We equip hospital wards. Radiographers need a battery-driven mobile X-ray unit, so that patients who can't be moved are imaged in bed.

1. Volume: 150 units a year.
2. One person drives it at 4.5 km/h or more, and up ramps of 5 degrees. It stays put on them without power, and can still be pushed when the battery is flat.
3. Ready to drive, it is at most 650 mm wide, 1,400 mm long and 1,400 mm high, so that it passes ward doors and the driver sees over it.
4. Mass: at most 360 kg, for older lifts.
5. The X-ray focus can be set anywhere from 600 to 1,750 mm above the floor, and reaches at least 900 mm past the unit's side, over the bed.
6. At the bedside the head moves in and out by at least 400 mm by hand. The beam aims from straight down to level. The head stays where it is left, with 2 kg of accessories on the beam limiter.
7. Exposures of 32 kW, at up to 133 kV. The beam covers a 430 x 430 mm detector at 1 m.
8. It stows and charges two flat detectors to ISO 4090, 460 x 460 x 15 and 460 x 384 x 15 mm.
9. It works for nine hours on a charge, and charges from 230 V, 10 A sockets.
10. The head must not drop when power fails. Powered height movement stops when it touches somebody, and touching an obstacle ahead cuts the drive.
11. Staff wipe it with disinfectant several times a day. Spilt liquid must not reach the electrics.
12. The maker is a machine builder with sheet-metal, machining and plastics shops. Hardened moulds and press tools are out at this volume.

**Design reasoning**

**What the brief loads the machine with**

I plan for 324 kg. A 5 degree ramp pulls with 324 x 9.81 x sin 5° = 277 N, and rolling at 2% adds 64 N.

The head weighs about 21 kg, 23 with accessories. At a reach of 1.34 m it puts 23 x 9.81 x 1.34 = 302 N m on the column. The arm brings this to about 350 N m, the load case for everything below it.

**Seeing over it, yet reaching high**

| Question | Option | Result |
|---|---|---|
| Height | Fixed column with a carriage | A focus at 1,750 needs a column of about 1,750, over the 1,400 limit |
| | Spring-balanced swinging arm | On a radius of 1,190 the focus moves in by about 150 over the rise; 2 kg unbalances it by 23 N m |
| | **Telescopic column with a carriage** | About 1,240 high when parked |
| Reach | Arm of fixed length | 1,190 of reach makes the parked unit about 1,500 long, and there is no hand travel |
| | One slide | 400 of travel on a 127 roller base needs about 530 of free profile; an outer section of this length has 423 |
| | **Two slides, 215 and 250** | The head comes in to 875 from the column and goes out to 1,340 |
| Swing drive | Pinion on the column's gear | The motor would stand outside the front cover |
| | **Pinion and idler** | The motor stands behind the cover |

The column stands at the nose, 625 ahead of the drive axle, and the parked arm points back over the body. The heavy units lie well behind the column. With the arm forward, head and arm pull with about 40 kg m about the castors' contact. Tank, battery and inverter alone return 27 x 0.74 + 47 x 0.41 + 11 x 0.69 = 47 kg m.

**Moving 324 kg at a walk**

Two 410 mm wheels drive and steer; twin castors carry the nose. The ramp needs 341 x 0.205 / 2 = 35 N m a wheel. Each 350 W motor with its 43:1 reducer gives 40 N m, and 100 at peak. At 390 degrees a second the unit runs at 5.0 km/h.

The 2 N m motor brakes give 86 N m at each wheel, where the ramp asks 28. They stop the unit at 2.6 m/s². A separate standby battery lifts them for pushing.

The driver pushes a bar on the head. Load cells at its ends give speed and steering. A sprung post under the parked arm lifts a bolt that locks the arm's sections, so that the push doesn't slide them. Until a switch reports the arm docked, the unit only creeps.

**Two lifts that can't let go**

Column and carriage travel 830 and 590 between their limit switches, which puts the focus at 530 to 1,950. Each has a ball screw with a safety nut. Hardened gears join it to a braked motor, so no belt lies between load and brake.

At full height the column's pad rings are only 135 apart. They carry 350 / 0.135 = 2.6 kN each, about 1.4 MPa on pads 36 across, and rub with some 600 N. With 500 N of weight the lift needs 1,100 N; the drive gives 2,000. The carriage, on a base of 198, needs about 760 N of its own 2,000.

**Swinging with little play**

A crossed roller ring, 80 x 165 x 22, carries the column. The 350 N m load its 124 roller circle with 2 x 350 / 0.124 = 5.6 kN, against 50.9 kN static.

On a 5 degree floor the arm pulls with about 31 N m; the motor gives 45. A clutch slips at 100 N m, about 70 N at the handle at full reach, so the arm can be pushed away without power. A dragged stop ring allows 275 degrees each way.

**A head that stays where it is left**

The inner arm section hangs on ball bearings. With 200 N of hand load its front pair carries 426 x 604 / 127 = 2.0 kN, or 1.0 kN each. Four 8 mm dowels take the arm's moment into the carriage at 3.5 kN each.

Sprung friction washers hold the tilt with 17 N m; the beam limiter with accessories pulls with 14. A plunger locks it at 0 and 90 degrees. Roll is held by 11.6 N m.

The lead beam cone passes a circle of 620 at 1 m; the detector's diagonal is 608.

**What 150 a year allows**

| Pieces | Material | Process | What it asks of the shape |
|---|---|---|---|
| Floor, cheeks, nose, castor arms | S235, 8 and 12 mm | Laser, weld | Flat plates; critical seats and the castors' hollows machined |
| Side frames, shelf, trays | 5052, 3 mm | Laser, brake | Plain flanges, clinch nuts |
| Column and arm profiles | 6061 | Extrude, saw, drill | Constant section |
| Foot, top plate, arm root | 6061 | Mill | Few set-ups |
| Gears, shafts | C45 | Turn, hob | Round blanks |
| Wheels | A356 | Sand-cast, turn | Thick web, machined seats |
| Side shells, centre covers, wheel caps | ABS, 3 mm | Vacuum-form | Open shapes, routed holes |
| Fenders, collar, column cap | ABS | Mould in aluminium tools | Draft, two-plate parting |
| Pads, arm trucks, dock block | Acetal | Turn, mill | Solid stock |
| Collar lenses | Blue resin | Print | Curved band without a tool |

Motors, reducers, ball screws, bearings, castors, tube, beam limiter, generator, battery, monitor and detectors are bought.

**Nine hours from four modules**

Four 48 V, 15 Ah modules in series hold 2,880 Wh. Computer, screen, detector chargers and controls take at most 8.7 A at 24 V, or 1,880 Wh in nine hours. About 1,000 Wh remain for driving, exposures and losses. At 192 V a 32 kW exposure draws 167 A before losses; the inverter is rated at 200 A.

**Cables that turn, lift and slide**

A slip ring under the column passes motor power and signals. Both high-voltage cables run in one 30 mm hose from the body, along the arm and into the head. Its gland is split, so the cables go in with their plugs on. How the hose follows the full swing is to be tested.

**Building and opening it**

The welded chassis takes castors, drives and slewing ring first, then tank, frames, battery and electronics, then covers. Column, arm and head are built on the bench and bolted on in that order. The arm cheeks' screws are drawn tight only after the dowels are in. The dock block's touch switch goes on last, once the hose is in, since it covers the block's screws. Its six studs are pressed in, as glue doesn't hold on acetal.

A side shell comes off over its wheel. With the side shells, fenders, front cover and the bar over the battery off, the battery modules lift over a web and slide out forward. Seams, post, console controls and screen have seals, and each detector lies in a formed tray that drains to the rear.

**Check against the brief**

1. 150 a year: met; no hardened moulds or press tools.
2. Speed 5.0 km/h and ramp: met by calculation; without power the brakes hold 86 N m a wheel there against 28: met. Pushing with a flat battery: to be tested.
3. Width 580, or about 615 while both castors are turned to one side, length about 1,255 with the handle at its farthest, height about 1,240 over the apron hooks: met. Both castors can point outward for a moment when the unit reverses, which makes 2 x (225 + 99) = 648 at the wheels' corners. The 2 left must cover the welded arms' error and the castors' play, which has to be worked out. Standing 9 further out, they would make 666. They turn past the nose with about 3 to spare, in hollows 5 deep in its cheeks. A nose 8 narrower would stand at 112 inside, where the lowered column's duct sweeps 115. The hose's loop may stand out ahead of the bumper; this is to be tested.
4. Mass: 324 kg planned against 360; the pieces still have to be summed.
5. Focus 530 to 1,950, and 1,050 past the side: met. The lowest heights need the arm swung clear of the body.
6. Hand travel 465; tilt -10 to 90 degrees: met. The slides' shoes drag with 39 N, where a 5 degree slope pulls with 24: met. Tilt holds 17 N m against 14 at a friction of 0.4, but slips under 0.33; wet and worn washers are to be tested, and sprung harder if they slip. Roll is to be tested.
7. 133 kV: to be shown by the generator's and the tube's ratings. Field: 620 against 608 bears a focus only 0.27 off the cone's axis; the tube's tolerance has to be worked out, and the cone opened if it is wider. 32 kW: to be tested, since the battery modules must give up to 200 A for 20 ms, at no less than 160 V plus losses.
8. Both detectors stow, in trays 462 wide: met. Each tray has a charger, whose contacts must be matched to the detectors.
9. Nine hours: to be tested. Charging from 230 V, 10 A: not shown; the charger must be chosen to draw under 10 A.
10. Brakes and safety nuts are fitted; holding is to be tested. Stopping at a touch: missed in part. Touch switches lie under the beam limiter, the column, its cap, the collar and the dock block, the block because a touch so near the arm root hardly bends it. But the rest of the arm has none, and the beam limiter's face sideways once it is tilted to 90 degrees. Strain gauges on the root must stop both lifts when anything but the post bears on arm or head; how light a touch they feel, with a hand on the head's joystick, is to be tested. The bumper feels only what stands at its own height. Distance sensors over the unit's full height must slow the unit and stop it short of an obstacle; their range has to be worked out, for the run down a ramp and for creeping up to a bed.
11. Disinfectant: not shown. ABS can crack under it where it is stressed; the wards' agents must be tried on formed and screwed pieces, and the plastic changed if it crazes. Sealing: to be tested. Water from the detector trays runs down over the rear grille, whose slots, 5 wide, open toward the tank; a baffle must go behind them. The post's gap in the top cover, 2.5 wide, would be open above the swing motor. A rubber sheet 0.5 thick closes it, with a lip of 2.5 + 1.5 = 4, seen from above; the 1.5 takes up the 0.35 of play in the post's guides and the cover's own error. The cover slopes by 31 to 55 degrees there, so the post's 70 x 50 measure 111 x 50 along the sheet, and its opening is 107 x 47 in the flat. The lip touches the post along about 310, and I estimate its drag at 310 x 0.02 = 6 N. The post weighs 17 N, so its 60 N spring has 37 left to raise it.
12. Tooling limit: met.

Weak spots:
- The bumper cuts the drive but gives only 5.4 mm. From full speed the unit runs on about 0.37 m on the level, and 1.39² / 2 / (2.6 - 9.81 x sin 5°) = 0.55 m down a 5 degree ramp, so the driver must watch the way. This stays open until the distance sensors stop the unit first.
- There are no anti-tip rollers. I estimate that the castors lift at 3.8 m/s², above the brakes' 2.6 and the motors' 2 x 100 / 0.205 / 324 = 3.0 at peak; this needs a test, in stops from reverse and in forward starts. If they lift in it, rollers must go in behind the drive wheels.
- Gear play may reach nearly 3 mm at the tube; the buyer must say whether that will do.
- About two dowel pairs in 1,000 will be tight to assemble, the price of round holes that don't wear.

Not yet in the model that follows:
- Gauges, distance sensors and the baffle behind the rear grille. Each holds up its release.
- The rollers, which wait for the test of stops and starts.

design.py (build123d, millimetres) builds the pieces and their assembly, and ends with product, the parts list, where each made piece names the folder of its shop programs. Part 1 of 6:

FILE: design.py
"""Motor-driven mobile X-ray unit with a collapsible column. x runs forward from the drive axle."""

import math
from functools import cache

from build123d import *


# ---- Skin
HALF_WIDTH, WHEEL_R, SKIN = 290, 205, 3
DRAFT, FLAT_DRAFT = math.tan(math.radians(1)), math.tan(math.radians(0.6))
RIM_Y, FLANK_Y, SKIRT_Z, SEAM_X = 190, 282, 82, 465
CROWN_Z, CROWN_R, EDGE_R = 470, 2600, 14
# Side shell at its rim: x, z, corner radius, and how far the following edge draws in toward the flank
SIDE = [(-205, 30, 0, 8), (-345, 200, 70, 8), (-334, 390, 500, 8), (-250, 560, 25, 8), (-335, 785, 50, 8), (-280, 900, 60, 8), (20, 909, 2500, 8),
        (315, 888, 110, 8), (455, 680, 700, 8), (530, 540, 30, 28), (368, 243, 45, 26), (540, 241, 0, 8), (540, 30, 0, 8)]
ARCH = [(0, 200, 0), (0, 239, 0), (211, 239, 9), (215, HALF_WIDTH, 8), (229, HALF_WIDTH, 20), (256, 278, 0), (256, 200, 0)]  # wheel well and flare: radius, y
BROW_FLOOR = Plane((0, -278.5, 600), (1, 0, 0), (0, -1, 0)).rotated((-10.5, 0, 0))
BROW, BROW_LEAN = [(-235, -30, 0), (-66, 140, 30), (255, 97, 110), (360, -30, 0)], 48
LAMP = BROW_FLOOR * Pos(80, 106) * Rot(0, 0, -7.6)
LENS_L, LENS_W, LAMP_SLOT, LIGHT_BOARD, LIGHT_LEAD_X = 290, 22, (264, 10), (280, 18), 120
WELL_D, BAY_Y, BAY_Z = 416, 243, (616, 690)  # a shell comes off over its wheel
# Each detector lies in a liner with a rim on three sides
LINER_T, LINER_RIM, LINER_LIP, LINER_THROAT, LINER_END, LINER_Y, LINER_FLARE = 1, 11, -198, -167, 173, 232.5, 10
# A hollow seal under each shell's rim rides on the centre covers, from the detector bay over the top to the nose
SEAL_YS, SEAL_FRONT_Z, SEAM_GAP = (RIM_Y + 0.5, RIM_Y + 8.5), 570, 1
SHELL_PINS, LOWER_PINS, SHELL_SCREW = [(-215, 800), (225, 800)], [(-285, 300), (300, 370)], (420, 245)
# The centre covers tuck under the shells: x, z, corner radius
CENTRE = [(-195, 30, 0), (-336, 203, 62), (-326, 390, 490), (-241, 560, 33), (-326, 785, 42), (-275, 889, 50), (175, 889, 300), (309, 874, 100),
          (448, 676, 400), (514, 545, 20), (366, 288, 40), (475, 150, 0), (475, 30, 0)]
COVER_Y, COVER_SCREW_Y, TOP_Z, DOCK_SPLIT_X, FRONT_SPLIT_Z, COVER_FOOT_Z, SWEEP_R = 207, 199, 889, -172, 765, 165, 178
SEATS = {"rear": [(0, 140), (2, 140)], "dock": [(3, 165), (5, 75)], "top": [(5, 130), (5, 420), (7, 100)], "front": [(7, 175), (9, 180)]}  # edge of CENTRE, way along it
DOCK_X, DOCK_Y, DOCK_Z = -205, 108, 792
SCREEN_X, SCREEN = -7, (288, 356)  # 17 inch panel, 270 x 338 active
CONSOLE, CONSOLE_Z = [(190, -140, 20), (190, 140, 20), (268, 140, 20), (268, -140, 20)], 864
JOYSTICK_AT, HAND_SWITCH_AT, CART_STOP_AT, CORD_AT = (212, 70), (232, -100), (236, 115), (254, -68)
CONSOLE_HOLES, SEAL_T, GASKET_T, GLAND_D = [JOYSTICK_AT, HAND_SWITCH_AT, CART_STOP_AT, CORD_AT], 1, 2, 50
FENDER = [(SEAM_X + 0.5, -139.2, 0), (783, -139.2, 8), (778, -240, 60), (630, -FLANK_Y, 400), (SEAM_X + 0.5, -FLANK_Y, 0)]
FENDER_ARCH = [(520, 60, 0), (520, SKIRT_Z, 0), (548, 134, 60), (690, 148, 300), (800, 186, 0), (800, 60, 0)]
FENDER_SCREWS = [(492, -165), (560, -205), (705, -163)]
CAP_POCKET, CAP_POCKETS = [(54, 0, 9), (139, 52, 10), (152, 0, 100), (139, -52, 10)], 5

# ---- Chassis and frame
FLOOR_Z, FLOOR_T, PLATE_T, FRAME_T = 68, 12, 8, 3
FLOOR_TOP, CHEEK_Y, NOSE_Y, NOSE_X, WEB_X, CASTOR_Z = FLOOR_Z + FLOOR_T, 233, 128, 744, 290, 150
DECK_Z = CASTOR_Z + FLOOR_T
CASTOR_AT, CASTOR_R, CASTOR_TRAIL = (632, 225), 62.5, 32
CASTOR_ROOM, NOSE_HOLLOW = 102, (70, 5)  # the wheels' corners turn on a radius of 99; length and depth of the hollow in each nose cheek
DECK_SCREWS = [(x, y) for x in (500, 722) for y in (-130, 130)]
BUMPER_Z, BUMPER_D, BUFFER_H, BUFFER_Y, BUMPER_SWITCH_Y, BUMPER_STOP_Y = 120, 25, 15, 55, 96, 114
BUMPER_X = NOSE_X + PLATE_T + BUFFER_H + BUMPER_D / 2
BUMPER_R, BUMPER = 75, [(BUMPER_X - 42, -268, 0), (BUMPER_X, -222, 0), (BUMPER_X, 222, 0), (BUMPER_X - 42, 268, 0)]  # stands 9 ahead of both fenders
FRAME_SCREWS = [(-150, 205), (-110, 110), (-76, 281), (0, 129), (76, 205), (90, 300), (245, 110), (245, 215)]
SHELF_X, SHELF_Z, SHELF_L, SHELF_SCREWS = 35, 425, 500, (-215, 85, 225)
TRAY_L, TRAY_SCREWS, FLANGE_H, FLANGE_SCREW, FLANGE_RAMP, TRAY_RIB = 350, (-140, 140), 28, 19, (24, 20), (15, 450, 20)
TRAYS = [(-70, 620), (-86, 672), (SCREEN_X, 745), (SCREEN_X, 846)]  # two detector slots, boards, monitor
VESA = [(x, y) for x in (-50, 50) for y in (-50, 50)]  # VESA 100
DETECTOR_END, CHARGER_X = 145, 156
CHARGER_HOLES = [(CHARGER_X, -50), (CHARGER_X, 50)]
BOARD, BOARD_AT, BOARD_HOLES, STANDOFF_H = (160, 100), (0, -135), [(x, y) for x in (-74, 74) for y in (-44, 44)], 10
COMPUTER_AT, COMPUTER = (0, 135), (180, 150, 50)
BATTERY, BATTERY_PITCH, BATTERY_PAD, BATTERY_LIFT = (206, 110, 235), 112, 4, 88
BATTERY_X, BATTERY_YS = WEB_X - 1 - BATTERY[0] / 2, [BATTERY_PITCH * (k - 1.5) for k in range(4)]
TANK_X, TANK = -136, (128, 330, 290)
# Units on the shelf: length, width, height, places
UNITS = {"Inverter": ((220, 205, 140), [(-85, -112)]), "Mains charger": ((220, 110, 75), [(-85, 160)]), "Converter": ((220, 70, 50), [(-85, 50)]),
         "Servo drive": ((100, 36, 95), [(135, y) for y in (-190, -148, -106, -64, -22)]), "Contactor": ((44, 44, 58), [(114, 45), (204, 45)]),
         "Battery monitor": ((110, 70, 32), [(130, 170)]), "Pack fuse": ((70, 26, 34), [(130, 100)]), "Supply relay": ((36, 36, 45), [(235, 88)]),
         "Tap fuse": ((40, 20, 26), [(235, 121)]), "Release battery": ((44, 54, 75), [(243, 195)])}
REEL_AT, REEL_D, REEL_W = (240, -125), 150, 60
SHELF_HOLES, SHELF_SLOT, TRAY_HOLE, EARTH_AT = [(55, 15), (55, 85), (55, -85)], (56, 24), (112, 44), (245, 150)
BOARD_PLUGS = [(-52, 42), (-27, 42), (-9, 42), (10, 42), (28, 42), (-60, -42), (-38, -42), (-16, -42), (-2, -42), (52, 42), (32, -42), (14, -42), (53, -42), (66, 18)]
POST_X, POST, POST_WALL, POST_TOP, POST_L, POST_TRAVEL = 338, (70, 50), 5, 1027, 470, 120
GUIDE_Z, GUIDE_SCREW_Y, GUIDE_EAR, BAR, STOP_HEAD, SPRING_BAR_Z = 725, 46, 14, 20, 8.5, 422
GUIDE_BARS = (GUIDE_Z - BAR - STOP_HEAD - POST_TRAVEL, GUIDE_Z)
POST_BAR_X, POST_STOP_Z = POST_X - 54, GUIDE_Z - (BAR + STOP_HEAD) / 2
POST_SEAL = (4, 0.5)  # glued rim, thickness

# ---- Wheel drive: distances from the centre plane
HUB_PCD, REDUCER_PCD, WHEEL_PCD, HUB_SEAT_D = 110, 112, 60, 90
HUB_HOUSING = [(26.5, 209), (64, 209), (65, 210), (65, 225), (45, 225), (45, 235), (44, 236), (36, 240), (36, 252), (35, 253), (22, 253), (22, 250), (25.99, 250), (25.99, 209.5)]
HUB_SHAFT = [(0, 175), (9, 175), (10, 176), (10, 224), (12, 224), (12.505, 224.5), (12.505, 250), (15.5, 250), (15.5, 256), (41, 256), (42, 257), (42, 268), (14.98, 268), (14.98, 275), (14, 276), (0, 276)]
CLIP_GROOVE, KEY_AT, KEY = (23.9, 228.1, 1.3), 197, (6, 36)  # DIN 471, DIN 6885
RIM_R, RIM_IN, RIM_WEB, RIM_OUT, WHEEL_BORE, WHEEL_SEAT = 178, 246, 266, 278, 30, (90, 2)
RIM = [(0, RIM_WEB, 0), (0, RIM_OUT, 0), (RIM_R, RIM_OUT, 0), (RIM_R, RIM_IN, 0), (RIM_R - 10, RIM_IN, 0), (RIM_R - 11, RIM_WEB, 6)]
TYRE = [(RIM_R, RIM_IN, 0), (RIM_R, 281.2, 0), (177.2, 281.2, 0), (179, 288, 2), (WHEEL_R, 288, 12), (WHEEL_R, RIM_IN, 12)]

# ---- Slewing ring
SLEWING_D = 80  # bore
SLEWING_OD = 165  # outer diameter
SLEWING_B = 22  # width
SLEWING_PITCH = 124  # rollers' circle
SLEWING_ROLLER = 8.8  # roller diameter, about
SLEWING_N = 10  # holes in each ring
SLEWING_PCI = 97  # inner ring's holes' circle
SLEWING_TH = 5  # inner ring's thread, right through
SLEWING_PCO = 148  # outer ring's holes' circle
SLEWING_HOLE = 5.5  # outer ring's screw hole
SLEWING_HEAD = 9.5  # counterbore diameter
SLEWING_SINK = 5.4  # counterbore depth

# ---- Column
COL_X, RING_Z = 625, 77
MODULE, TEETH, GEAR_Z, GEAR_W, IDLER_WAY, BACKLASH = 2, (100, 85, 20), 103, 16, 172.8, 0.05
IDLER_AT = Vector(COL_X, 0) + Vector(MODULE * (TEETH[0] + TEETH[1]) / 2, 0).rotate(Axis.Z, IDLER_WAY)
PINION_AT = IDLER_AT - Vector(MODULE * (TEETH[1] + TEETH[2]) / 2, 0)
STRIKER_DROP = 1.5  # the turntable's underside stands this far below its teeth, so that the striker passes under the idler
TURNTABLE = [(36, -8), (39.5, -8), (39.98, -7.5), (39.98, -4), (56, -4), (56, -STRIKER_DROP), (96, -STRIKER_DROP), (96, 0), (102, 0), (102, GEAR_W), (36, GEAR_W)]
# The idler's lip lies on its bearing's outer ring, and a circlip, DIN 472, lies under it
IDLER_BEARING, IDLER_BEARING_Z, IDLER_GROOVE = (15, 35, 11), 3, (37, 1.6)
IDLER = [(15, 14), (17.49, 14), (17.49, -2.5), (18, -3), (23.5, -3), (24, -2.5), (24, 0), (87, 0), (87, GEAR_W), (15, GEAR_W)]
PINION, KEYWAY = [(6, 0), (22, 0), (22, 18), (14, 18), (14, 28.5), (13.5, 29), (6, 29)], (4, 7.8)  # DIN 6885
IDLER_STUD, IDLER_SEAT = [(4.5, -3.5), (6.5, -3.5), (6.99, -3), (6.99, 0), (10.5, 0), (10.5, 26), (7.5, 26), (7.5, 36.3), (7, 36.8), (4.5, 36.8)], (14.02, 4)
# The turntable's striker runs free for 147 degrees, meets a rubber buffer on the stop ring's lug, and drags the ring 128 more, until its slot ends on a shoulder screw.
# The buffer takes up the arm's 8 J in 8 mm with 2.4 kN, which stress the lug to 55 MPa and the striker's dowel to 85.
SWING_RANGE, STOP_RING, STOP_RING_RUN, SWING_STOP_R, SWING_STOP_SEAT, SWING_STOP_L = 275, (SLEWING_OD + 0.6, 220, 6), 128, 101, 5.5, 12
LUG_R, LUG, SWING_BUFFER, STRIKER_T, STRIKER_PIN, STRIKER_SCREWS = 94.5, (12, 16, 21), (20, 64, 15), 8, (91, 0), [(90, -11), (90, 11)]
SLIP_RING, SLIP_SCREWS, ROTOR_SCREWS, RING_COVER = (68, 49), [(0, -24), (0, 24)], (84, 2, 18), (190, 176)
GUARD_Z, GUARD_SCREWS = 120, [(545, -88), (545, 88), (712, -78), (712, 78)]
SWING_PLATE_Z, SWING_MOTOR_L, SWING_LEGS, MOTOR_PCD = 133, 215, [(-16, 50), (-16, -52), (26, -68)], 44
FOOT_Z, FOOT_T, FOOT_H, DECK_T, FOOT_BOLTS = GEAR_Z + GEAR_W, 12, 68, 27, [(x, y) for x in (-40, 40) for y in (-72, 72)]
FOOT_SCREWS, CABLE_HOLES = [(x, z) for x in (-40, 40) for z in (24, 56)], [(-3, -30.5), (-3, 30.5)]
WALL, FIXED, MOVING, SLEEVE = 6, (59, 45, 8), (69, 55, 14), (79, 65, 20)  # half length, half width, corner radius
FIXED_Z, FIXED_TOP, MOVING_Z, MOVING_TOP, SLEEVE_Z, SLEEVE_TOP = FOOT_Z + FOOT_T, 1144, 627, 1648, 1360, 1596
PAD_X, PAD_Y, PAD_END, THRUST_PAD_END, PEG_D = 37, 19, 22, 18.5, 8.5
SHIM_T = 0.5  # shims under the glide pads set their play
PAD = [(0, -3.9), (12, -3.9), (13, -3), (13, -SHIM_T), (4.3, -SHIM_T), (4.3, 5.4), (3.8, 5.9), (0, 5.9)]
THRUST_PAD = [(r + 5 * (r > 10), z) for r, z in PAD]
LIFT_X, CARRIAGE_X, LIFT_NUT_Z, CARRIAGE_NUT_Z, PORT_Y, NUT_LS = -26, -94, 762, 1500, 23.5, (68, 82)
# Hardened gears join each screw to its motor's brake: the hanging load stresses their teeth to 12 MPa, and nothing that wears lies between.
LIFT_MODULE, LIFT_TEETH, CARRIAGE_TEETH, LIFT_GEAR = 1.5, 32, (24, 54), (4, 14)
MOTOR_X, CAP_IDLER_R = LIFT_X + LIFT_MODULE * LIFT_TEETH, LIFT_MODULE * sum(CARRIAGE_TEETH) / 2
CAP_IDLER_WAY = -math.degrees(math.acos((MOTOR_X - CARRIAGE_X) / 2 / CAP_IDLER_R))
THRUST_BEARING, THRUST_SEAT, BEARING_CAP_T, BEARING_CAP_Y, LIFT_SCREW_L = (12, 32, 15.9), 10, 8, 25, 935
PROUD = THRUST_BEARING[2] - THRUST_SEAT
PLATE_DOWN, PLATE_UP, LEAD, PASSAGE_D, PILOT_D, TAIL_BEARING = 14, 13, 10, 28, 26.04, (10, 26, 8)
DUCT_BACK, DUCT_FRONT, DUCT_Y, BLOCK_H, BLOCK_SCREW_Y, DUCT_LEAD_AT = -112.5, -79.8, 32, 24, 21, (-102.5, 27)
SLOT_STRIP, EDGE_T = (3.2, 4.5), (5, 4)  # the black strips leave the sleeve a slot of 7.6, too narrow for a finger; switch edges under column, collar and dock block, and under the cap
LIFT_RANGE, CARRIAGE_RANGE, OVERTRAVEL = [-489, 345], [-579, 23], (2, 6)  # from buffer to buffer, and from switch to buffer; between the limit switches the focus is 530 to 1950 above the floor
# The carriage's switches lie on the duct's wall, where the nut's steel flange passes them at 0.8. Its buffers give 2 under the drive's peak, of the 5 that the sleeve has left.
CARRIAGE_SWITCH, FLANGE_T, BRACKET, BUFFER_SPACER, CARRIAGE_BUFFER_H = (8, 16, 4.7), 10, (23.5, 36), (18, 28, 55), 10
LIFT_STOP, LIFT_STOP_PINS, STOP_BUFFER_H, LIFT_BUFFER_H, LIMIT_SWITCH = (50, 20, 3), [(-15, 0), (15, 0)], 12, 10, (10, 24, 6)
LIFT_STOP_SLOT = (7, 6.2)  # a stop is pressed on one pin; the other bears on the flank of this slot, which takes up the error in their pitch
BLOCK_ZS = (CARRIAGE_NUT_Z - NUT_LS[1] + CARRIAGE_RANGE[0] - BUFFER_SPACER[2] - CARRIAGE_BUFFER_H - BLOCK_H, MOVING_TOP - BLOCK_H)
CAP = [(-119, -42, 14), (-119, 42, 14), (-86, 42, 5), (-76, 62, 10), (76, 62, 20), (76, 32, 5), (122, 32, 18), (122, -32, 18), (76, -32, 5), (76, -62, 20), (-76, -62, 10), (-86, -42, 5)]
CAP_Z, CAP_H, CAP_SCREWS, HOOK_AT = MOVING_TOP + 1, 41, [(50, -38), (50, 38)], [(100, -18), (100, 18)]
CAP_SCREW_Z = MOVING_TOP + PLATE_UP + SKIN - CAP_Z
HOOK_R, HOOK = 8, [(0, 0, -25), (0, 0, 9), (-172, 0, 2.4), (-198, 0, 36)]
COLLAR = [(-152, -100, 42), (-155, 60, 30), (159, 60, 30), (156, -94, 75), (20, -122, 400)]  # the near half, run on past the middle
COLLAR_Z, COLLAR_H, BAND_Z, BAND_H = 1445, 172, 1537, 48
# Each half comes off with its lens, light and switch edge, after two screws from below and one from above, which go into the edge of an arm cheek.
COLLAR_PORT_Z, LIGHT_PORT_X, COLLAR_SCREW_Y, COLLAR_SCREW_XS = 1487, -100, 70, (-90, 90, 0)
COLLAR_EDGE, COLLAR_LEAD_AT = (21, 29), (-128, 50)  # the switch edge under each half lies this far inside the outline; its lead

# ---- Arm
ARM_Z, ARM_WALL, ROOT_X, ROOT_T, SPIGOT_L, ROOT_BORE = 1545, 4, -136, 20, 56, (0, 0, 6)
SECTIONS, SIDE_WALLS, RIB_H = [(112, 96), (80, 84), (56, 72)], (12, 8, 4), 16  # width, depth; the outer section's side walls are ribs
MOUTHS, TAILS = (10, -143, -328), (COL_X + ROOT_X, 296, 62)
SLIDE_RANGES, PARKED = ([-100, 115], [-175, 75]), (-25, -175)
TRUCK_L, PLUG_L, ROLLER, SIDE_ROLLER, ROLLER_Y, AXLES, BUFFER_ZS = 34, 22, (12, 32, 10), (17, 35, 10), 17, (100, 60, 55), (-33, -26)
STOP_PAD, STOP_STUD, STOP_ZS = (25, 13, 3.4), 5, (-2, -6)  # backed by the truck, a pair takes up 3 J with 900 N
MOUTH_T, MOUTH_SCREWS = 5, ([(-50, 0), (50, 0)], [(y, z) for y in (-36, 36) for z in (-16, 16)])
ROLLER_HUB = [(4.2, 0), (10.5, 0), (10.5, 0.8), (8.505, 0.8), (8.505, 10.3), (8, 10.8), (7.25, 10.8), (7.25, 4), (4.2, 4)]
# The inner section's front rollers are pressed onto a sleeve, up to its shoulders, and go in with it through the tail. Their axle slides through the sleeve, and is tight in the walls only.
FRONT_AXLE_D, ROLLER_SHOULDER_Y, ROLLER_SLEEVE_Y = 8, ROLLER_Y - ROLLER[2] / 2, SECTIONS[2][0] / 2 - ARM_WALL - 0.3
ROLLER_SHOULDER_R, ROLLER_SEAT_R, ROLLER_BORE_R = 8.5, (ROLLER[0] + 0.01) / 2, (FRONT_AXLE_D + 0.03) / 2
ROLLER_SLEEVE_END = [(ROLLER_SHOULDER_R, ROLLER_SHOULDER_Y), (ROLLER_SEAT_R, ROLLER_SHOULDER_Y), (ROLLER_SEAT_R, ROLLER_SLEEVE_Y - 1), (ROLLER_SEAT_R - 0.5, ROLLER_SLEEVE_Y),
                     (ROLLER_BORE_R + 0.5, ROLLER_SLEEVE_Y), (ROLLER_BORE_R, ROLLER_SLEEVE_Y - 0.5)]
ROLLER_SLEEVE = ROLLER_SLEEVE_END + [(r, -z) for r, z in ROLLER_SLEEVE_END[::-1]]
SHOE, SHOE_SPRING, DETENT_D = [(0, 0), (4, 0), (6.9, 0.6), (6.9, 12), (0, 12)], (2, 13, 18), 12.5  # wire, outside, fitted length
CHEEK_T, SLEEVE_SCREWS, ROOT_SCREWS = 10, [(x, z) for x in (-45, 0, 45) for z in (1476, 1522)] + [(0, 1578), (-18, 1552)], [(-126, ARM_Z + z) for z in (-21, 0, 21)]
ROOT_PINS, ROOT_PIN = [(-126, ARM_Z + z) for z in (-40, 40)], (8, 24)  # four dowels carry the arm's moment: 3.5 kN each with 200 N on the head at full reach
ROOT_PIN_PLAY, ROOT_PIN_POSITION = 0.03, 0.025  # the dowels slide in the cheeks; each pair of holes is reamed on the mill in one set-up, to this position
SPIGOT_SCREWS, BRACKET_SCREWS = [(x, y) for x in (-36, -12) for y in (-36, 36)], [(y, 27) for y in (-15, 15)]
DOCK_SCREWS, HOSE_D, HOSE_AT = [(x, y) for x in (-44, 44) for y in (-30, 30)], 30, (-64, -20)
HOSE_GUIDE, GUIDE_BAR, GUIDE_R, GUIDE_SCREWS = [(0, 0, 3), (28, 0, 3), (58, 0, 68), (204, 0, 68)], (6, 25), 10, [(7, -6.5), (7, 6.5)]
HANGER_X, HANGER_SCREWS = 5, [(-20.5, 0), (20.5, 0)]
# Transport latch. As the arm comes down on the post, the post lifts a bolt through the floors of the outer and the middle section into the groove of a catch on the inner one.
# The catch's cone lets the inner section click home last; a spring draws the bolt when the arm rises. The handle's 400 N stress the bolt to 50 MPa and the catch's neck to 90.
LATCH_AT, LATCH_TRAVEL, LATCH_HOLES, LATCH_SPRING, LATCH_SPRING_Z, LATCH_WELL = (-29, 16), 12, (8.2, 9), (0.8, 13, 18), -18, (14.5, 20)
LATCH_BOLT = [(0, -34), (3.5, -34), (4, -33.5), (4, -20), (7, -20), (7, LATCH_SPRING_Z), (5, LATCH_SPRING_Z), (5, -LATCH_TRAVEL), (4, -LATCH_TRAVEL), (4, 2.5), (3, 3.5), (0, 3.5)]
CATCH_Z, CATCH_NECK, CATCH_STUD, CATCH_ROOM = -28.5, (6.5, 8.7, 17.3), 14, (18, 24)
CATCH = [(0, -CATCH_STUD), (3.2, -CATCH_STUD), (4, 0.8 - CATCH_STUD), (4, -2), (3.1, -2), (3.1, 0), (8, 0), (8, CATCH_NECK[1]), (CATCH_NECK[0] / 2, CATCH_NECK[1]),
         (CATCH_NECK[0] / 2, CATCH_NECK[2]), (8, CATCH_NECK[2]), (8, 18.6), (3.5, 25), (0, 25)]
DOCK_SWITCH, DOCK_SWITCH_PITCH, DOCK_SWITCH_AT = (8, 16), 1, (24, 0)  # the post reaches it only with the bolt fully up

# ---- Head: x and z from the tube's axis, but the yoke's z from the arm's
TUBE_X, ROLL, ROLL_RANGE, TILT_Z, TUBE_Y, TUBE_R, COVER_R = -525, -45, 135, 45, 171, 55, 60
ROLL_L, ROLL_FLANGE, ROLL_D, ROLL_PCD, ROLL_SCREWS, ROLL_STOP_R = 62, 8, 70, 38, (20, 40), 28
ROLL_SHAFT = [(5, -11), (34.5, -11), (35, -10.5), (35, -2), (12.5, -2), (12.5, -0.5), (9.99, -0.5), (9.99, 85), (9, 86), (5, 86)]
YOKE_X, YOKE_Y, YOKE_T, YOKE_R, YOKE_H, YOKE_SCREWS = 178, 204, 8, 12, 44, [(76, -10), (76, 10), (94, 0)]
YOKE = [(64, -YOKE_Y), (128, -YOKE_Y), (YOKE_X, -140), (YOKE_X, 140), (128, YOKE_Y), (64, YOKE_Y)]
CHEEK_IN, STOP_R, STOP_ANGLE, TILT_RANGE, TUBE_PCD, DISC_PINS = 186, 51.5, -50, [-10, 90], 56, [(-8.3, 0), (8.3, 0)]
TRUNNION = [(0, 171), (56.5, 171), (57.3, 171.8), (57.3, 181), (41.8, 181), (41.8, 185.5), (14.5, 185.5), (14.5, 189), (12.5, 189), (12.5, 197.5), (12, 198), (0, 198)]
# The tilt's two friction washers, each pressed with 430 N at a radius of 49.5, hold 17 N m; the collimator pulls with 9 N m at 90, and 14 with its payload.
# An index plunger in the far disc locks it at 0 for driving and at 90: with the friction 38 N m, or 330 N on the bar.
TILT_LOCKS, INDEX_SEAT, INDEX_HOLE = (0, 90), 216.5, (6.02, 8)
END_DISC = [(4.5, 198), (17.5, 198), (18, 198.5), (18, 206), (COVER_R, 206), (COVER_R, 216), (COVER_R - 2, 218), (7, 218), (7, 207), (4.5, 207)]
TAIL = [(0, -60, 0), (0, 60, 0), (119, -6, 20), (119, -60, 12)]
TAIL_FACE = Plane((88, 0, 60 - 88 * 66 / 119), (0, 1, 0), (66, 0, 119))
STOP_BUTTON_Y, HEAD_JOYSTICK_Y, HOSE_PORT, PORT_D, COVER_SCREW, END_SCREW, END_T = -140, 145, (75, 6), 80, 176, (80, 179), 10
LEAD_HOLES, HOSE_PORT_D, COVER_PLUGS, COVER_PLUG_D = [(92, -26), (92, 26), (92, 0)], 46, [(6, -158), (6, 158)], 4.8
SOCKET_AT, SOCKET_YS, HATCH, HATCH_AT, HATCH_SCREWS = (72, -36), (115, 168), (50, 110), [(77, -104), (77, 104)], [(0, -61), (0, 61)]
BAR_AT, HANDLE_STOP_AT, KNOB_AT, HANDLE_RANGE, HANDLE_STEP, HANDLE_Y = (-113, -36), (36, -95), (27, -50), [0, 63], 21, 197.5  # the bar rises 120; stop and knob: radius, angle
# A two-axis load cell at each end of the bar gives speed and steering. A sensor in the bar gives its angle, so that only the level part of a push counts, at any height of the handle.
CELL_L, CELL_SCREWS, INCLINOMETER, INCLINOMETER_Y, BAR_LEAD_Y, DRIVE_SWITCH_L = 20, [(0, -6), (0, 6)], (10.8, 14.8, 40), 150, 168, 320
# The beam spreads from the focus on the tube's axis to a circle of 620 at 1 m
BEAM, LEAD_T, CONE_ZS = 0.31, 2, (-44, -91)
SWIVEL = [(LEAD_T + 48 * BEAM + 0.05, -48), (38.5, -48), (39, -48.5), (39, -70), (46.95, -70), (46.95, -79), (46, -80), (LEAD_T + 80 * BEAM + 0.05, -80)]
PORT_SCREWS, SWIVEL_R, DETENT_Z, DIMPLE_D = [(x, y) for x in (-17, 17) for y in (-28, 28)], 47, -74.5, 4.8
SWIVEL_STOP_R, COLLIMATOR_TOP, COLLIMATOR_H, COLLIMATOR_X, COLLIMATOR_Y, RAILS = 40.5, -80, 165, (-98, 112), 88, [(7, -72), (7, 72)]
# The collimator hangs on a closed bronze ring that lies on the flange's lip, 2100 mm2 of it. Four screws, drawn tight, hold the ring in the collar of the collimator's metal mount.
SWIVEL_RING = [(39.55, -70), (46.53, -70), (47.03, -69.5), (47.03, -61), (39.05, -61), (39.05, -69.5)]
SWIVEL_SCREW_Z, SWIVEL_SEAT_R, MOUNT_T = -66, SWIVEL_R + 9, 12
GRIP_AT, GRIP_SCREWS, GRIP_T = [(-98, -120), (-98, 120)], [(-75, -55), (-75, 55)], 6

PITCH = {3: 0.5, 4: 0.7, 5: 0.8, 6: 1, 8: 1.25, 10: 1.5, 12: 1.75}
CLEAR = {3: 3.4, 4: 4.5, 5: 5.5, 6: 6.6, 8: 9, 10: 11, 12: 13.5}
CLINCH = {3: (4.2, 6.3, 1.5), 5: (6.4, 8.7, 2)}  # self-clinching nuts: shank, body, height
CUT, O = Mode.SUBTRACT, [(0, 0)]


# ---- Sketch and feature helpers

def inset(corners, by):
    """The corners (u, v, radius) of a clockwise outline, with each edge moved inward by its own amount."""
    by = by if isinstance(by, list) else [by] * len(corners)
    moved = []
    for k, (u, v, r, *_) in enumerate(corners):
        here = Vector(u, v)
        a, b = (here - Vector(corners[k - 1][:2])).normalized(), (Vector(corners[(k + 1) % len(corners)][:2]) - here).normalized()
        p = here + (a * by[k] - b * by[k - 1]) / a.cross(b).Z
        moved.append((p.X, p.Y, r))
    return moved


def bend(before, here, after, r):
    """Start, middle and end of the arc that rounds a corner."""
    a, b = (before - here).normalized(), (after - here).normalized()
    half = math.radians(a.get_angle(b)) / 2
    return here + a * r / math.tan(half), here + (a + b).normalized() * r * (1 / math.sin(half) - 1), here + b * r / math.tan(half)


def chain(arcs):
    """Arcs and the straights between them."""
    edges = []
    for (p, m, q), (n, _, _) in zip(arcs, arcs[1:]):
        if (p - q).length > 1e-6:
            edges.append(Edge.make_three_point_arc(p, m, q))
        if (q - n).length > 1e-6:
            edges.append(Edge.make_line(q, n))
    return Wire(edges)


def outline(corners, wall=0):
    """A face through corners (u, v) or (u, v, radius). With a wall, a clockwise outline's outer radii shrink and its inner ones grow."""
    points, arcs = [Vector(c[:2]) for c in corners], []
    for k, c in enumerate(corners):
        before, here, after = points[k - 1], points[k], points[(k + 1) % len(points)]
        outer = (before - here).cross(after - here).Z > 0
        arcs.append(bend(before, here, after, c[2] + (-wall if outer else wall) if len(c) > 2 and c[2] else 0))
    face = Face(chain(arcs + arcs[:1]))
    return face if face.normal_at().Z > 0 else -face


def inner(corners, wall):
    return outline(inset(corners, wall), wall)


def rect(length, width, r=0, at=(0, 0)):
    return [(at[0] + i * length / 2, at[1] + j * width / 2, r) for i, j in ((-1, -1), (-1, 1), (1, 1), (1, -1))]


def circle(pcd, count, first=0):
    return [(pcd / 2 * math.cos(a := math.radians(first + 360 * k / count)), pcd / 2 * math.sin(a)) for k in range(count)]


def polar(r, angle, at=(0, 0)):
    return at[0] + r * math.cos(math.radians(angle)), at[1] + r * math.sin(math.radians(angle))


def level(z, up=1):
    """The plane at height z; looking down, u stays x and v is -y."""
    return Plane((0, 0, z), (1, 0, 0), (0, 0, up))


def flank(y, out):
    """The plane at y whose normal is out along y; on the near side (u, v) are (x, z)."""
    return Plane((0, y, 0), (1, 0, 0), (0, out, 0))


def end(x, out):
    """The plane at x whose normal is out along x; v is z."""
    return Plane((x, 0, 0), (0, out, 0), (out, 0, 0))


def both_flanks(y, points):
    """Places on both sides, y from the middle, at points (x, z), looking outward."""
    return [Plane((x, s * y, z), (1, 0, 0), (0, s, 0)).location for s in (-1, 1) for x, z in points]


def spots(plane, points):
    return [(plane.location if isinstance(plane, Plane) else plane) * Pos(p[0], p[1]) for p in points]


def prism(shape, start, stop, plane=Plane.XY, mode=Mode.ADD):
    """Extrudes an outline or a face from start to stop along the plane's normal."""
    extrude(plane.offset(start) * (outline(shape) if isinstance(shape, list) else shape), stop - start, dir=plane.z_dir, mode=mode)


def boss(d, start, stop, points=O, plane=Plane.XY, mode=Mode.ADD):
    with Locations(*spots(plane.offset(min(start, stop)), points)):
        Cylinder(d / 2, abs(stop - start), align=(Align.CENTER, Align.CENTER, Align.MIN), mode=mode)


def cone(d, start, stop, points, plane=Plane.XY, mode=Mode.ADD):
    """Moulded bosses and wells, d across at start and wider toward stop."""
    with Locations(*spots(plane.offset(start), points)):
        Cone(d / 2, d / 2 + (stop - start) * DRAFT, stop - start, align=(Align.CENTER, Align.CENTER, Align.MIN), mode=mode)


def drafted(corners, wall, start, stop, parting, draft):
    """A prism that narrows upward from the parting, wall inside the outline."""
    loft([level(z) * outline(inset(corners, wall + (z - parting) * draft), wall) for z in (start, stop)], ruled=True)


def drill(places, d, depth, sink=0, counterbore=None):
    """Holes into the face at each place; sink is a 90 degree countersink's diameter, counterbore is (diameter, depth)."""
    top = (Align.CENTER, Align.CENTER, Align.MAX)
    with Locations(*places):
        Cylinder(d / 2, depth, align=top, mode=CUT)
        if sink:
            Cone(d / 2, sink / 2, (sink - d) / 2, align=top, mode=CUT)
        if counterbore:
            Cylinder(counterbore[0] / 2, counterbore[1], align=top, mode=CUT)


def bearing_seat(places, outside, width):
    """An N7 seat with a lead-in."""
    drill(places, outside - 0.02, width, sink=outside + 0.98)


def lead_in(builder, axis, which):
    chamfer(builder.edges().group_by(axis)[which], 1)


def turned(profile, mode=Mode.ADD):
    """Revolves a profile of (radius, z) about z."""
    revolve(Plane.XZ * outline(profile), Axis.Z, mode=mode)


def slot(length, width, at=(0, 0), angle=0):
    return Pos(*at) * Rot(0, 0, angle) * outline(rect(length, width, width / 2))


def arc_slot(r, width, first, last, at=(0, 0)):
    """A curved slot whose round ends are centred at the angles first and last."""
    mid, h = (first + last) / 2, width / 2
    arcs = [[polar(r + h, a, at) for a in (first, mid, last)], [polar(r + h, last, at), polar(h, last + 90, polar(r, last, at)), polar(r - h, last, at)],
            [polar(r - h, a, at) for a in (last, mid, first)], [polar(r - h, first, at), polar(h, first - 90, polar(r, first, at)), polar(r + h, first, at)]]
    return Face(Wire([Edge.make_three_point_arc(*a) for a in arcs]))


def bent(points, r):
    """A path through points, with bends of radius r."""
    p = [Vector(q) for q in points]
    return chain([(p[0],) * 3, *(bend(a, b, c, r) for a, b, c in zip(p, p[1:], p[2:])), (p[-1],) * 3])


def rod(points, d, r, wall=0):
    """Sweeps a rod or tube through points."""
    start = Plane(points[0], z_dir=Vector(points[1]) - Vector(points[0]))
    sweep(Face(Wire.make_circle(d / 2, start), [Wire.make_circle(d / 2 - wall, start)] if wall else []), bent(points, r))


def strip(points, thickness, r):
    """The edge of a bent strip whose outer face runs counter-clockwise through points; r is the inner radius."""
    p = [Vector(q) for q in points]
    left = [Vector(0, 0, 1).cross((b - a).normalized()) for a, b in zip(p, p[1:])]
    q = [p[0] + left[0] * thickness, *(v + (a + b) * thickness / (1 + a.dot(b)) for v, a, b in zip(p[1:], left, left[1:])), p[-1] + left[-1] * thickness]
    side = lambda line, radius: [(v.X, v.Y, radius if 0 < k < len(line) - 1 else 0) for k, v in enumerate(line)]
    return side(p, r + thickness) + side(q, r)[::-1]


def gear(teeth, module=MODULE, backlash=BACKLASH):
    """An involute spur gear of 20 degrees with a tooth on +x."""
    pitch_r = module * teeth / 2
    base, root, tip = pitch_r * math.cos(math.radians(20)), pitch_r - 1.25 * module, pitch_r + module
    involute = lambda r: math.degrees(math.tan(a := math.acos(min(base / r, 1))) - a)
    half = lambda r: math.degrees((math.pi * module / 2 - backlash) / (2 * pitch_r)) + involute(pitch_r) - involute(r)
    low, edges = max(base, root), []
    for k in range(teeth):
        at = 360 * k / teeth
        up, down = ([polar(r, at + s * half(r)) for r in (low, (2 * low + tip) / 3, tip)] for s in (-1, 1))
        feet = [polar(root, at - half(low)), polar(root, at + half(low)), polar(root, at + 360 / teeth - half(low))]
        edges += [Edge.make_three_point_arc(*up), Edge.make_line(up[2], down[2]), Edge.make_three_point_arc(*down[::-1]), Edge.make_line(feet[1], feet[2])]
        if low > root:
            edges += [Edge.make_line(feet[0], up[0]), Edge.make_line(down[0], feet[1])]
    return Face(Wire(edges))


def meshing(turn, teeth, other, way):
    """The turn of a gear that lies in the direction way from one that stands at turn."""
    return way + 180 + 180 / other - (turn - way) * teeth / other


def seat(edge, way, y=0, depth=0):
    """The place on the centre covers that lies way along an edge of CENTRE; its z looks outward and its x across the cart."""
    a, b = (Vector(c[0], y, c[1]) for c in CENTRE[edge:edge + 2])
    along = (b - a).normalized()
    out = Vector(-along.Z, 0, along.X)
    return Plane(a + along * way - out * depth, (0, 1, 0), out).location


def cover_screws(*covers):
    return [seat(*s, y) for c in covers for s in SEATS[c] for y in (-COVER_SCREW_Y, COVER_SCREW_Y)]


HOSE_EXIT, PLUG_SEAT, CHARGE_SEATS = seat(7, 74, 66), seat(7, 200, -146), [seat(4, 72, y) for y in (-160, 160)]
START_SEAT, RELEASE_SEAT = (seat(4, 42, y) for y in (-160, 160))
BUTTON_FRAMES, BUTTON_FRAME = [seat(4, 55, y) for y in (-160, 160)], rect(44, 64, 8)
BLOCK_CENTRES = [(p.X, p.Z) for c in SEATS.values() for s in c for p in [seat(*s, depth=SKIN + BAR / 2).position]]


# ---- Covers

VENT_FACE, VENTS = Plane(seat(1, 67)), [rect(160, 70, 6, (y, 0)) for y in (-88, 88)]  # behind the grille
GRILLE, GRILLE_SLOTS = (370, 90, 8), [slot(156, 5, (y, v)) for y in (-88, 88) for v in range(-30, 31, 10)]
LAMP_OPENING = slot(*LAMP_SLOT, (LAMP.position.X, LAMP.position.Z), -7.5)
SCREEN_OPENING, POST_OPENING = rect(SCREEN[0] + 2, SCREEN[1] + 2, 7, (SCREEN_X, 0)), rect(POST[0] + 5, POST[1] + 5, 11, (POST_X, 0))


def side_section(y, wall):
    """The near side shell's outline at y from the middle, wall inside its outer face."""
    deep = FLANK_Y - RIM_Y
    return Plane.XZ.offset(y) * outline(inset(SIDE, [c[3] * (y - RIM_Y) / deep + wall * math.hypot(1, c[3] / deep) for c in SIDE]), wall)


@cache
def side_body(wall, rim=RIM_Y):
    """The near side shell as a solid, wall inside its outer face."""
    lean, axle = math.radians(BROW_LEAN), Axis((0, 0, WHEEL_R), (0, 1, 0))
    with BuildPart() as body:
        loft([side_section(y, wall) for y in (rim, HALF_WIDTH + 5)], ruled=True)
        with BuildSketch(Plane.YZ):
            with BuildLine():
                upright = Line((wall - FLANK_Y, 0), (wall - FLANK_Y, CROWN_Z))
                crown = JernArc(upright @ 1, (0, 1), CROWN_R - wall, -12)
                Polyline(crown @ 1, (0, (crown @ 1).Y), (0, 0), upright @ 0)
            make_face()
        extrude(amount=600, both=True, mode=Mode.INTERSECT)
        fillet([e for e in body.edges() if e.bounding_box().max.Y < -rim - 5 and e.center().Z > 45 and e.center().X < 525 and abs(e.center().Z - CROWN_Z) > 0.01], EDGE_R - wall)
        loft([BROW_FLOOR.offset(h) * inner(BROW, -h * math.tan(lean) - wall / math.cos(lean)) for h in (-wall, 30)], ruled=True, mode=CUT)
        fillet([e for e in body.edges(Select.NEW) if BROW_FLOOR.to_local_coords(e @ 0.5).Z > 0.1 - wall], 7 - wall)
        boss(480, 220, 300, [(0, WHEEL_R)], Plane.XZ, CUT)
        revolve(Plane(axle.position, (1, 0, 0), (0, 0, -1)) * outline(inset(ARCH, [0, wall, wall, wall, wall, wall, -wall]), wall), axle)
    return body.part


@cache
def make_right_shell():
    with BuildPart() as shell:
        add(side_body(0))
        add(side_body(SKIN, RIM_Y - 5), mode=CUT)
        split(bisect_by=Plane.XY.offset(SKIRT_Z))
        prism(rect(100, 300, at=(SEAM_X + 50, 150)), 0, 300, Plane.XZ, CUT)
        prism(rect(130, BAY_Z[1] - BAY_Z[0], at=(-290, sum(BAY_Z) / 2)), 0, BAY_Y, Plane.XZ, CUT)
        drill(spots(flank(-245, -1), [(0, WHEEL_R)]), WELL_D, 20)
        prism(LAMP_OPENING, 240, 275, Plane.XZ, CUT)
    return shell.part


@cache
def make_left_shell():
    with BuildPart() as shell:
        add(mirror(make_right_shell(), Plane.XZ, mode=Mode.PRIVATE))
    return shell.part


def make_shell_seal(side):
    """The seal as it sits, between a shell and the centre covers."""
    with BuildPart() as seal:
        loft([side_section(y, SKIN) for y in SEAL_YS], ruled=True)
        prism(outline(CENTRE), *SEAL_YS, Plane.XZ, CUT)
        prism([(-400, BAY_Z[1]), (-400, 950), (600, 950), (600, SEAL_FRONT_Z), (0, SEAL_FRONT_Z), (0, BAY_Z[1])], *SEAL_YS, Plane.XZ, Mode.INTERSECT)
        if side > 0:
            mirror(about=Plane.XZ, mode=Mode.REPLACE)
    return seal.part


def soften(body, wall, near):
    """Rounds the rim of a hollow in the centre covers."""
    profile = inner(CENTRE, wall).outer_wire()
    fillet([e for e in body.edges() if all(near(p) and profile.distance_to((p.X, p.Z)) < 0.01 for p in (e @ 0, e @ 0.5, e @ 1))], 7 - wall)


@cache
def centre_body(wall, cover, half=COVER_Y):
    """The body between the shells as a solid, wall inside its outer face, with the hollows of one cover."""
    lean = math.radians(34)
    with BuildPart() as body:
        prism(inner(CENTRE, wall), -half, half, Plane.XZ)
        if cover == "front":  # room for the collar to swing
            boss(2 * (SWEEP_R + wall), 320, 760, [(COL_X, 0)], mode=CUT)
            soften(body, wall, lambda p: p.X > 400 and abs(p.Y) < 180)
        if cover == "top":
            loft([level(CONSOLE_Z + h) * inner(CONSOLE, -h * math.tan(lean) - wall / math.cos(lean)) for h in (-wall, 27)], ruled=True, mode=CUT)
            soften(body, wall, lambda p: 150 < p.X < 300 and abs(p.Y) < 180)
        if cover == "dock":  # the parked collimator sits here
            room = Solid.make_loft([(end(DOCK_X + wall - h, -1) * outline(rect(2 * (DOCK_Y + wall + h / 14), 2 * (100 + wall + h / 14), 24 + wall, (0, DOCK_Z + 104)))).outer_wire() for h in (0, 140)], ruled=True)
            add(room.fillet(10 + wall, room.faces().sort_by(Axis.X)[-1].edges()), mode=CUT)
            soften(body, wall, lambda p: p.X < DOCK_X + 10 and abs(p.Y) < DOCK_Y + 20 and p.Z > DOCK_Z - 20)
    return body.part


def cover_blank(cover, x0, x1, z0, z1):
    add(centre_body(0, cover))
    add(centre_body(SKIN, cover, COVER_Y + 5), mode=CUT)
    prism([(x0, z0), (x0, z1), (x1, z1), (x1, z0)], -COVER_Y - 5, COVER_Y + 5, Plane.XZ, Mode.INTERSECT)
    drill(cover_screws(cover), CLEAR[6], 5)


@cache
def make_rear_cover():
    with BuildPart() as cover:
        cover_blank("rear", -400, -200, SKIRT_Z, BAY_Z[0])
        for vent in VENTS:
            prism(vent, -10, 5, VENT_FACE, CUT)
    return cover.part


@cache
def make_rear_grille():
    with BuildPart() as grille:
        prism(rect(*GRILLE), 0, 2)
        for opening in GRILLE_SLOTS:
            prism(opening, 0, 2, mode=CUT)
    return grille.part


@cache
def make_dock_cover():
    with BuildPart() as cover:
        cover_blank("dock", -400, DOCK_SPLIT_X - SEAM_GAP / 2, BAY_Z[1], 950)
        drill([START_SEAT, RELEASE_SEAT], 19, 5)
        drill(CHARGE_SEATS, 14, 5)
    return cover.part


@cache
def make_button_frame():
    with BuildPart() as frame:
        prism(outline(BUTTON_FRAME) - inner(BUTTON_FRAME, 4), 0, 2)
    return frame.part


@cache
def make_top_cover():
    with BuildPart() as cover:
        cover_blank("top", DOCK_SPLIT_X + SEAM_GAP / 2, 450, FRONT_SPLIT_Z + SEAM_GAP / 2, 950)
        prism(SCREEN_OPENING, 870, 900, mode=CUT)
        prism(POST_OPENING, 750, 900, mode=CUT)
        drill(spots(level(CONSOLE_Z), CONSOLE_HOLES), 16.5, 5)
        drill([HOSE_EXIT], GLAND_D, 5)
    return cover.part


@cache
def make_post_seal():
    """A soft sheet under the top cover, drawn up to the post; its opening is cut 3 smaller, seen from above, and turns up against the post as a lip."""
    rim, thickness = POST_SEAL
    with BuildPart() as seal:
        prism(inner(CENTRE, SKIN) - inner(CENTRE, SKIN + thickness), -50, 50, Plane.XZ)
        prism(outline(inset(POST_OPENING, -rim)) - outline(rect(*POST, 5, (POST_X, 0))), 750, 900, mode=Mode.INTERSECT)
    return seal.part


@cache
def make_front_cover():
    with BuildPart() as cover:
        cover_blank("front", 340, 560, COVER_FOOT_Z, FRONT_SPLIT_Z - SEAM_GAP / 2)
        drill([PLUG_SEAT], 25, 5)
    return cover.part


@cache
def fender_body(wall):
    slope = SIDE[10][3] / (FLANK_Y - RIM_Y)
    top = lambda y: SIDE[10][1] - 1 - slope * (y - RIM_Y) - wall * math.hypot(1, slope)
    with BuildPart() as body:
        drafted(FENDER, wall, SKIRT_Z - wall, 300, SKIRT_Z, FLAT_DRAFT)
        prism([(-130, 0), (-130, top(130)), (-300, top(300)), (-300, 0)], 400, 800, Plane.YZ, Mode.INTERSECT)
        fillet([e for e in body.edges() if e.bounding_box().min.Z > 200 and e.center().X > SEAM_X + 10], 7 - wall)
    return body.part


@cache
def make_right_fender():
    with BuildPart() as fender:
        add(fender_body(0))
        with BuildPart(mode=CUT):
            add(fender_body(SKIN))
            cone(13, DECK_Z + PILLAR_L, 260, FENDER_SCREWS, mode=CUT)
            boss(7, DECK_Z + PILLAR_L, 260, FENDER_SCREWS)
            add(fender_body(SKIN), mode=Mode.INTERSECT)
        prism(FENDER_ARCH, 100, 300, Plane.XZ, CUT)
        prism([(-130, 60), (-130, DECK_Z), (-260, DECK_Z), (-274, 60)], SEAM_X, SEAM_X + 15, Plane.YZ, CUT)  # for the castor arm
        prism(rect(300, 60, at=(SEAM_X + 143, -120)), 60, DECK_Z, mode=CUT)
    return fender.part


@cache
def make_left_fender():
    with BuildPart() as fender:
        add(mirror(make_right_fender(), Plane.XZ, mode=Mode.PRIVATE))
    return fender.part

@cache
def wheel_cap_body(wall):
    face, lean = [(0, 270, 0), (0, HALF_WIDTH, 0), (163, HALF_WIDTH, 6), (172, RIM_OUT + SKIN, 3), (190, RIM_OUT + SKIN, 0), (193, 270, 0)], math.radians(40)
    with BuildPart() as body:
        revolve(Plane.XZ * outline(inset(face, [0, wall, wall, wall, -wall, -wall]), wall), Axis.Z)
        for k in range(CAP_POCKETS):
            loft([level(HALF_WIDTH - 6 + h) * (Rot(0, 0, 360 * k / CAP_POCKETS) * inner(CAP_POCKET, -h * math.tan(lean) - wall / math.cos(lean))) for h in (-wall, 7)], ruled=True, mode=CUT)
    return body.part


@cache
def make_wheel_cap():
    with BuildPart() as cap:
        add(wheel_cap_body(0))
        add(wheel_cap_body(SKIN), mode=CUT)
        boss(2 * RIM_R - 0.4, 260, 300, mode=Mode.INTERSECT)
    return cap.part


@cache
def make_side_lens():
    with BuildPart() as lens:
        prism(slot(LENS_L, LENS_W), 0, 4)
    return lens.part


@cache
def make_light_board():
    with BuildPart() as board:
        prism(rect(*LIGHT_BOARD, 2), 0, 1.6)
    return board.part


def shell_pin(z):
    """A barbed pin on the inside of a shell, which snaps into a grommet in the side frame."""
    rise = max(z - CROWN_Z, 0)
    lean, reach = math.asin(rise / (CROWN_R - SKIN)), FLANK_Y - CROWN_R + math.sqrt((CROWN_R - SKIN) ** 2 - rise ** 2) - CHEEK_Y
    with BuildPart() as pin:
        turned([(0, -14), (2.5, -14), (4.7, -5), (4.7, -3.5), (4, -2.2), (4, 5), (8, 5), (14, reach - 5), (14, reach + 5), (0, reach + 5)])
        split(bisect_by=Plane((0, 0, reach - 0.05), z_dir=(0, math.sin(lean), math.cos(lean))), keep=Keep.BOTTOM)
    return pin.part


@cache
def make_shell_pin():
    return shell_pin(SHELL_PINS[0][1])


@cache
def make_lower_shell_pin():
    return shell_pin(LOWER_PINS[0][1])


@cache
def make_deck_plate():
    with BuildPart() as deck:
        half = [(448, 188, 3), (SEAM_X, 188, 3), (SEAM_X, 139, 2), (NOSE_X + 14, 139, 8)]
        prism(half + [(x, -y, r) for x, y, r in half[::-1]], 0, 2)
        drill(spots(level(2), [(COL_X, 0)]), 236, 2)
        drill(spots(level(2), DECK_SCREWS), CLEAR[4], 2)
    return deck.part


def band(height, z=0):
    """The light band's height, seen from the front; it widens toward the flank."""
    return [(y, z + s * (height / 2 - (y - COLLAR[-1][1]) * DRAFT)) for y, s in ((-140, -1), (-140, 1), (70, 1), (70, -1))]


def notch(first, last, depth, r, across=False):
    """An opening in the near half's rim, with draft; across swaps its two axes."""
    corners = [(first - (depth + 5) * DRAFT, 5, 0), (last + (depth + 5) * DRAFT, 5, 0), (last, -depth, r), (first, -depth, r)]
    return [(v, u, r) for u, v, r in corners] if across else corners


@cache
def collar_body(wall):
    """The near half of the collar as a solid, wall inside its outer face."""
    lean = math.degrees(DRAFT)
    with BuildPart() as body:
        loft([Pos(0, 0, z) * Rot(tilt, 0, 0) * inner(COLLAR, wall + tuck) for z, tuck, tilt in ((COLLAR_Z + wall, 7, -lean), (BAND_Z, 0, 0), (COLLAR_Z + COLLAR_H - wall, 6, lean))])
        fillet([e for face in body.faces().sort_by(Axis.Z)[::len(body.faces()) - 1] for e in face.edges()], 14 - wall)
        with BuildPart(mode=CUT):  # groove for the light band
            prism(band(BAND_H + 2 * wall, BAND_Z), -200, 200, Plane.YZ)
            prism(inner(COLLAR, 6 + wall), COLLAR_Z, COLLAR_Z + COLLAR_H, mode=CUT)
    return body.part


def collar_screws(side):
    """The places of one half's screws, on its drafted underside and top."""
    rise = COLLAR_SCREW_Y * DRAFT - 0.06
    faces = [level(COLLAR_Z + rise, -1)] * 2 + [level(COLLAR_Z + COLLAR_H - rise)]
    return [Pos(x, side * COLLAR_SCREW_Y) * face.location for x, face in zip(COLLAR_SCREW_XS, faces)]


@cache
def collar_blank():
    """The near half as it is moulded."""
    low, high, (width, depth) = COLLAR_Z - 5, COLLAR_Z + COLLAR_H + 5, SECTIONS[0]
    with BuildPart() as collar:
        add(collar_body(0))
        add(collar_body(SKIN), mode=CUT)
        split(bisect_by=Plane.XZ.offset(0.2))
        drill(spots(flank(-103, -1), [(LIGHT_PORT_X, BAND_Z)]), 7, 9)
        prism(notch(-SLEEVE[0] - 1, SLEEVE[0] + 1, SLEEVE[1] + 1, SLEEVE[2]), low, BAND_Z - 40, mode=CUT)
        prism(notch(-MOVING[0] - 2, MOVING[0] + 2, MOVING[1] + 2, MOVING[2] + 1), BAND_Z + 40, high, mode=CUT)
        prism(notch(DUCT_BACK - 2, -60, DUCT_Y + 6, 9), low, high, mode=CUT)
        prism(notch(ARM_Z - depth / 2 - 1, ARM_Z + depth / 2 + 1, width / 2 + 1, 5, True), -170, ROOT_X + 2, Plane.YZ, CUT)
        prism(notch(COLLAR_PORT_Z - 6, ARM_Z, 6, 5, True), -170, ROOT_X + 2, Plane.YZ, CUT)
    return collar.part


@cache
def make_right_collar():
    with BuildPart() as collar:
        add(collar_blank())
        drill(collar_screws(-1), CLEAR[4], SKIN + 1)
        drill(spots(level(COLLAR_Z, -1), [COLLAR_LEAD_AT]), 2.5, SKIN + 2)
    return collar.part


@cache
def make_left_collar():
    with BuildPart() as collar:
        add(mirror(make_right_collar(), Plane.XZ, mode=Mode.PRIVATE))
    return collar.part


def collar_band(outer, thickness, height):
    prism(inner(COLLAR, outer) - inner(COLLAR, outer + thickness), -height / 2, height / 2)
    prism(rect(60, SECTIONS[0][0] + 3, at=(-150, 0)), -height, height, mode=CUT)
    split(bisect_by=Plane.XZ.offset(0.2))


@cache
def make_collar_lens():
    with BuildPart() as lens:
        collar_band(0.5, 3, BAND_H + 2)
        prism(band(BAND_H), -200, 200, Plane.YZ, Mode.INTERSECT)
    return lens.part


@cache
def make_collar_light():
    with BuildPart() as light:
        collar_band(4, 2, 10)
    return light.part


@cache
def cap_body(wall):
    with BuildPart() as body:
        drafted(CAP, wall, -wall, CAP_H - wall, 0, DRAFT)
        fillet(body.edges().group_by(Axis.Z)[-1], 4.5 - wall)
        cone(8 + 2 * wall, CAP_SCREW_Z - wall, CAP_H, CAP_SCREWS, mode=CUT)
        if wall:
            cone(10, CAP_H + HOOK[0][2] - wall, CAP_H, HOOK_AT, mode=CUT)
        else:
            drill(spots(level(CAP_H), HOOK_AT), 5.1, -HOOK[0][2])
    return body.part


@cache
def make_column_cap():
    with BuildPart() as cap:
        add(cap_body(0))
        add(cap_body(SKIN), mode=CUT)
        drill(spots(level(CAP_SCREW_Z), CAP_SCREWS), CLEAR[4], SKIN)
    return cap.part
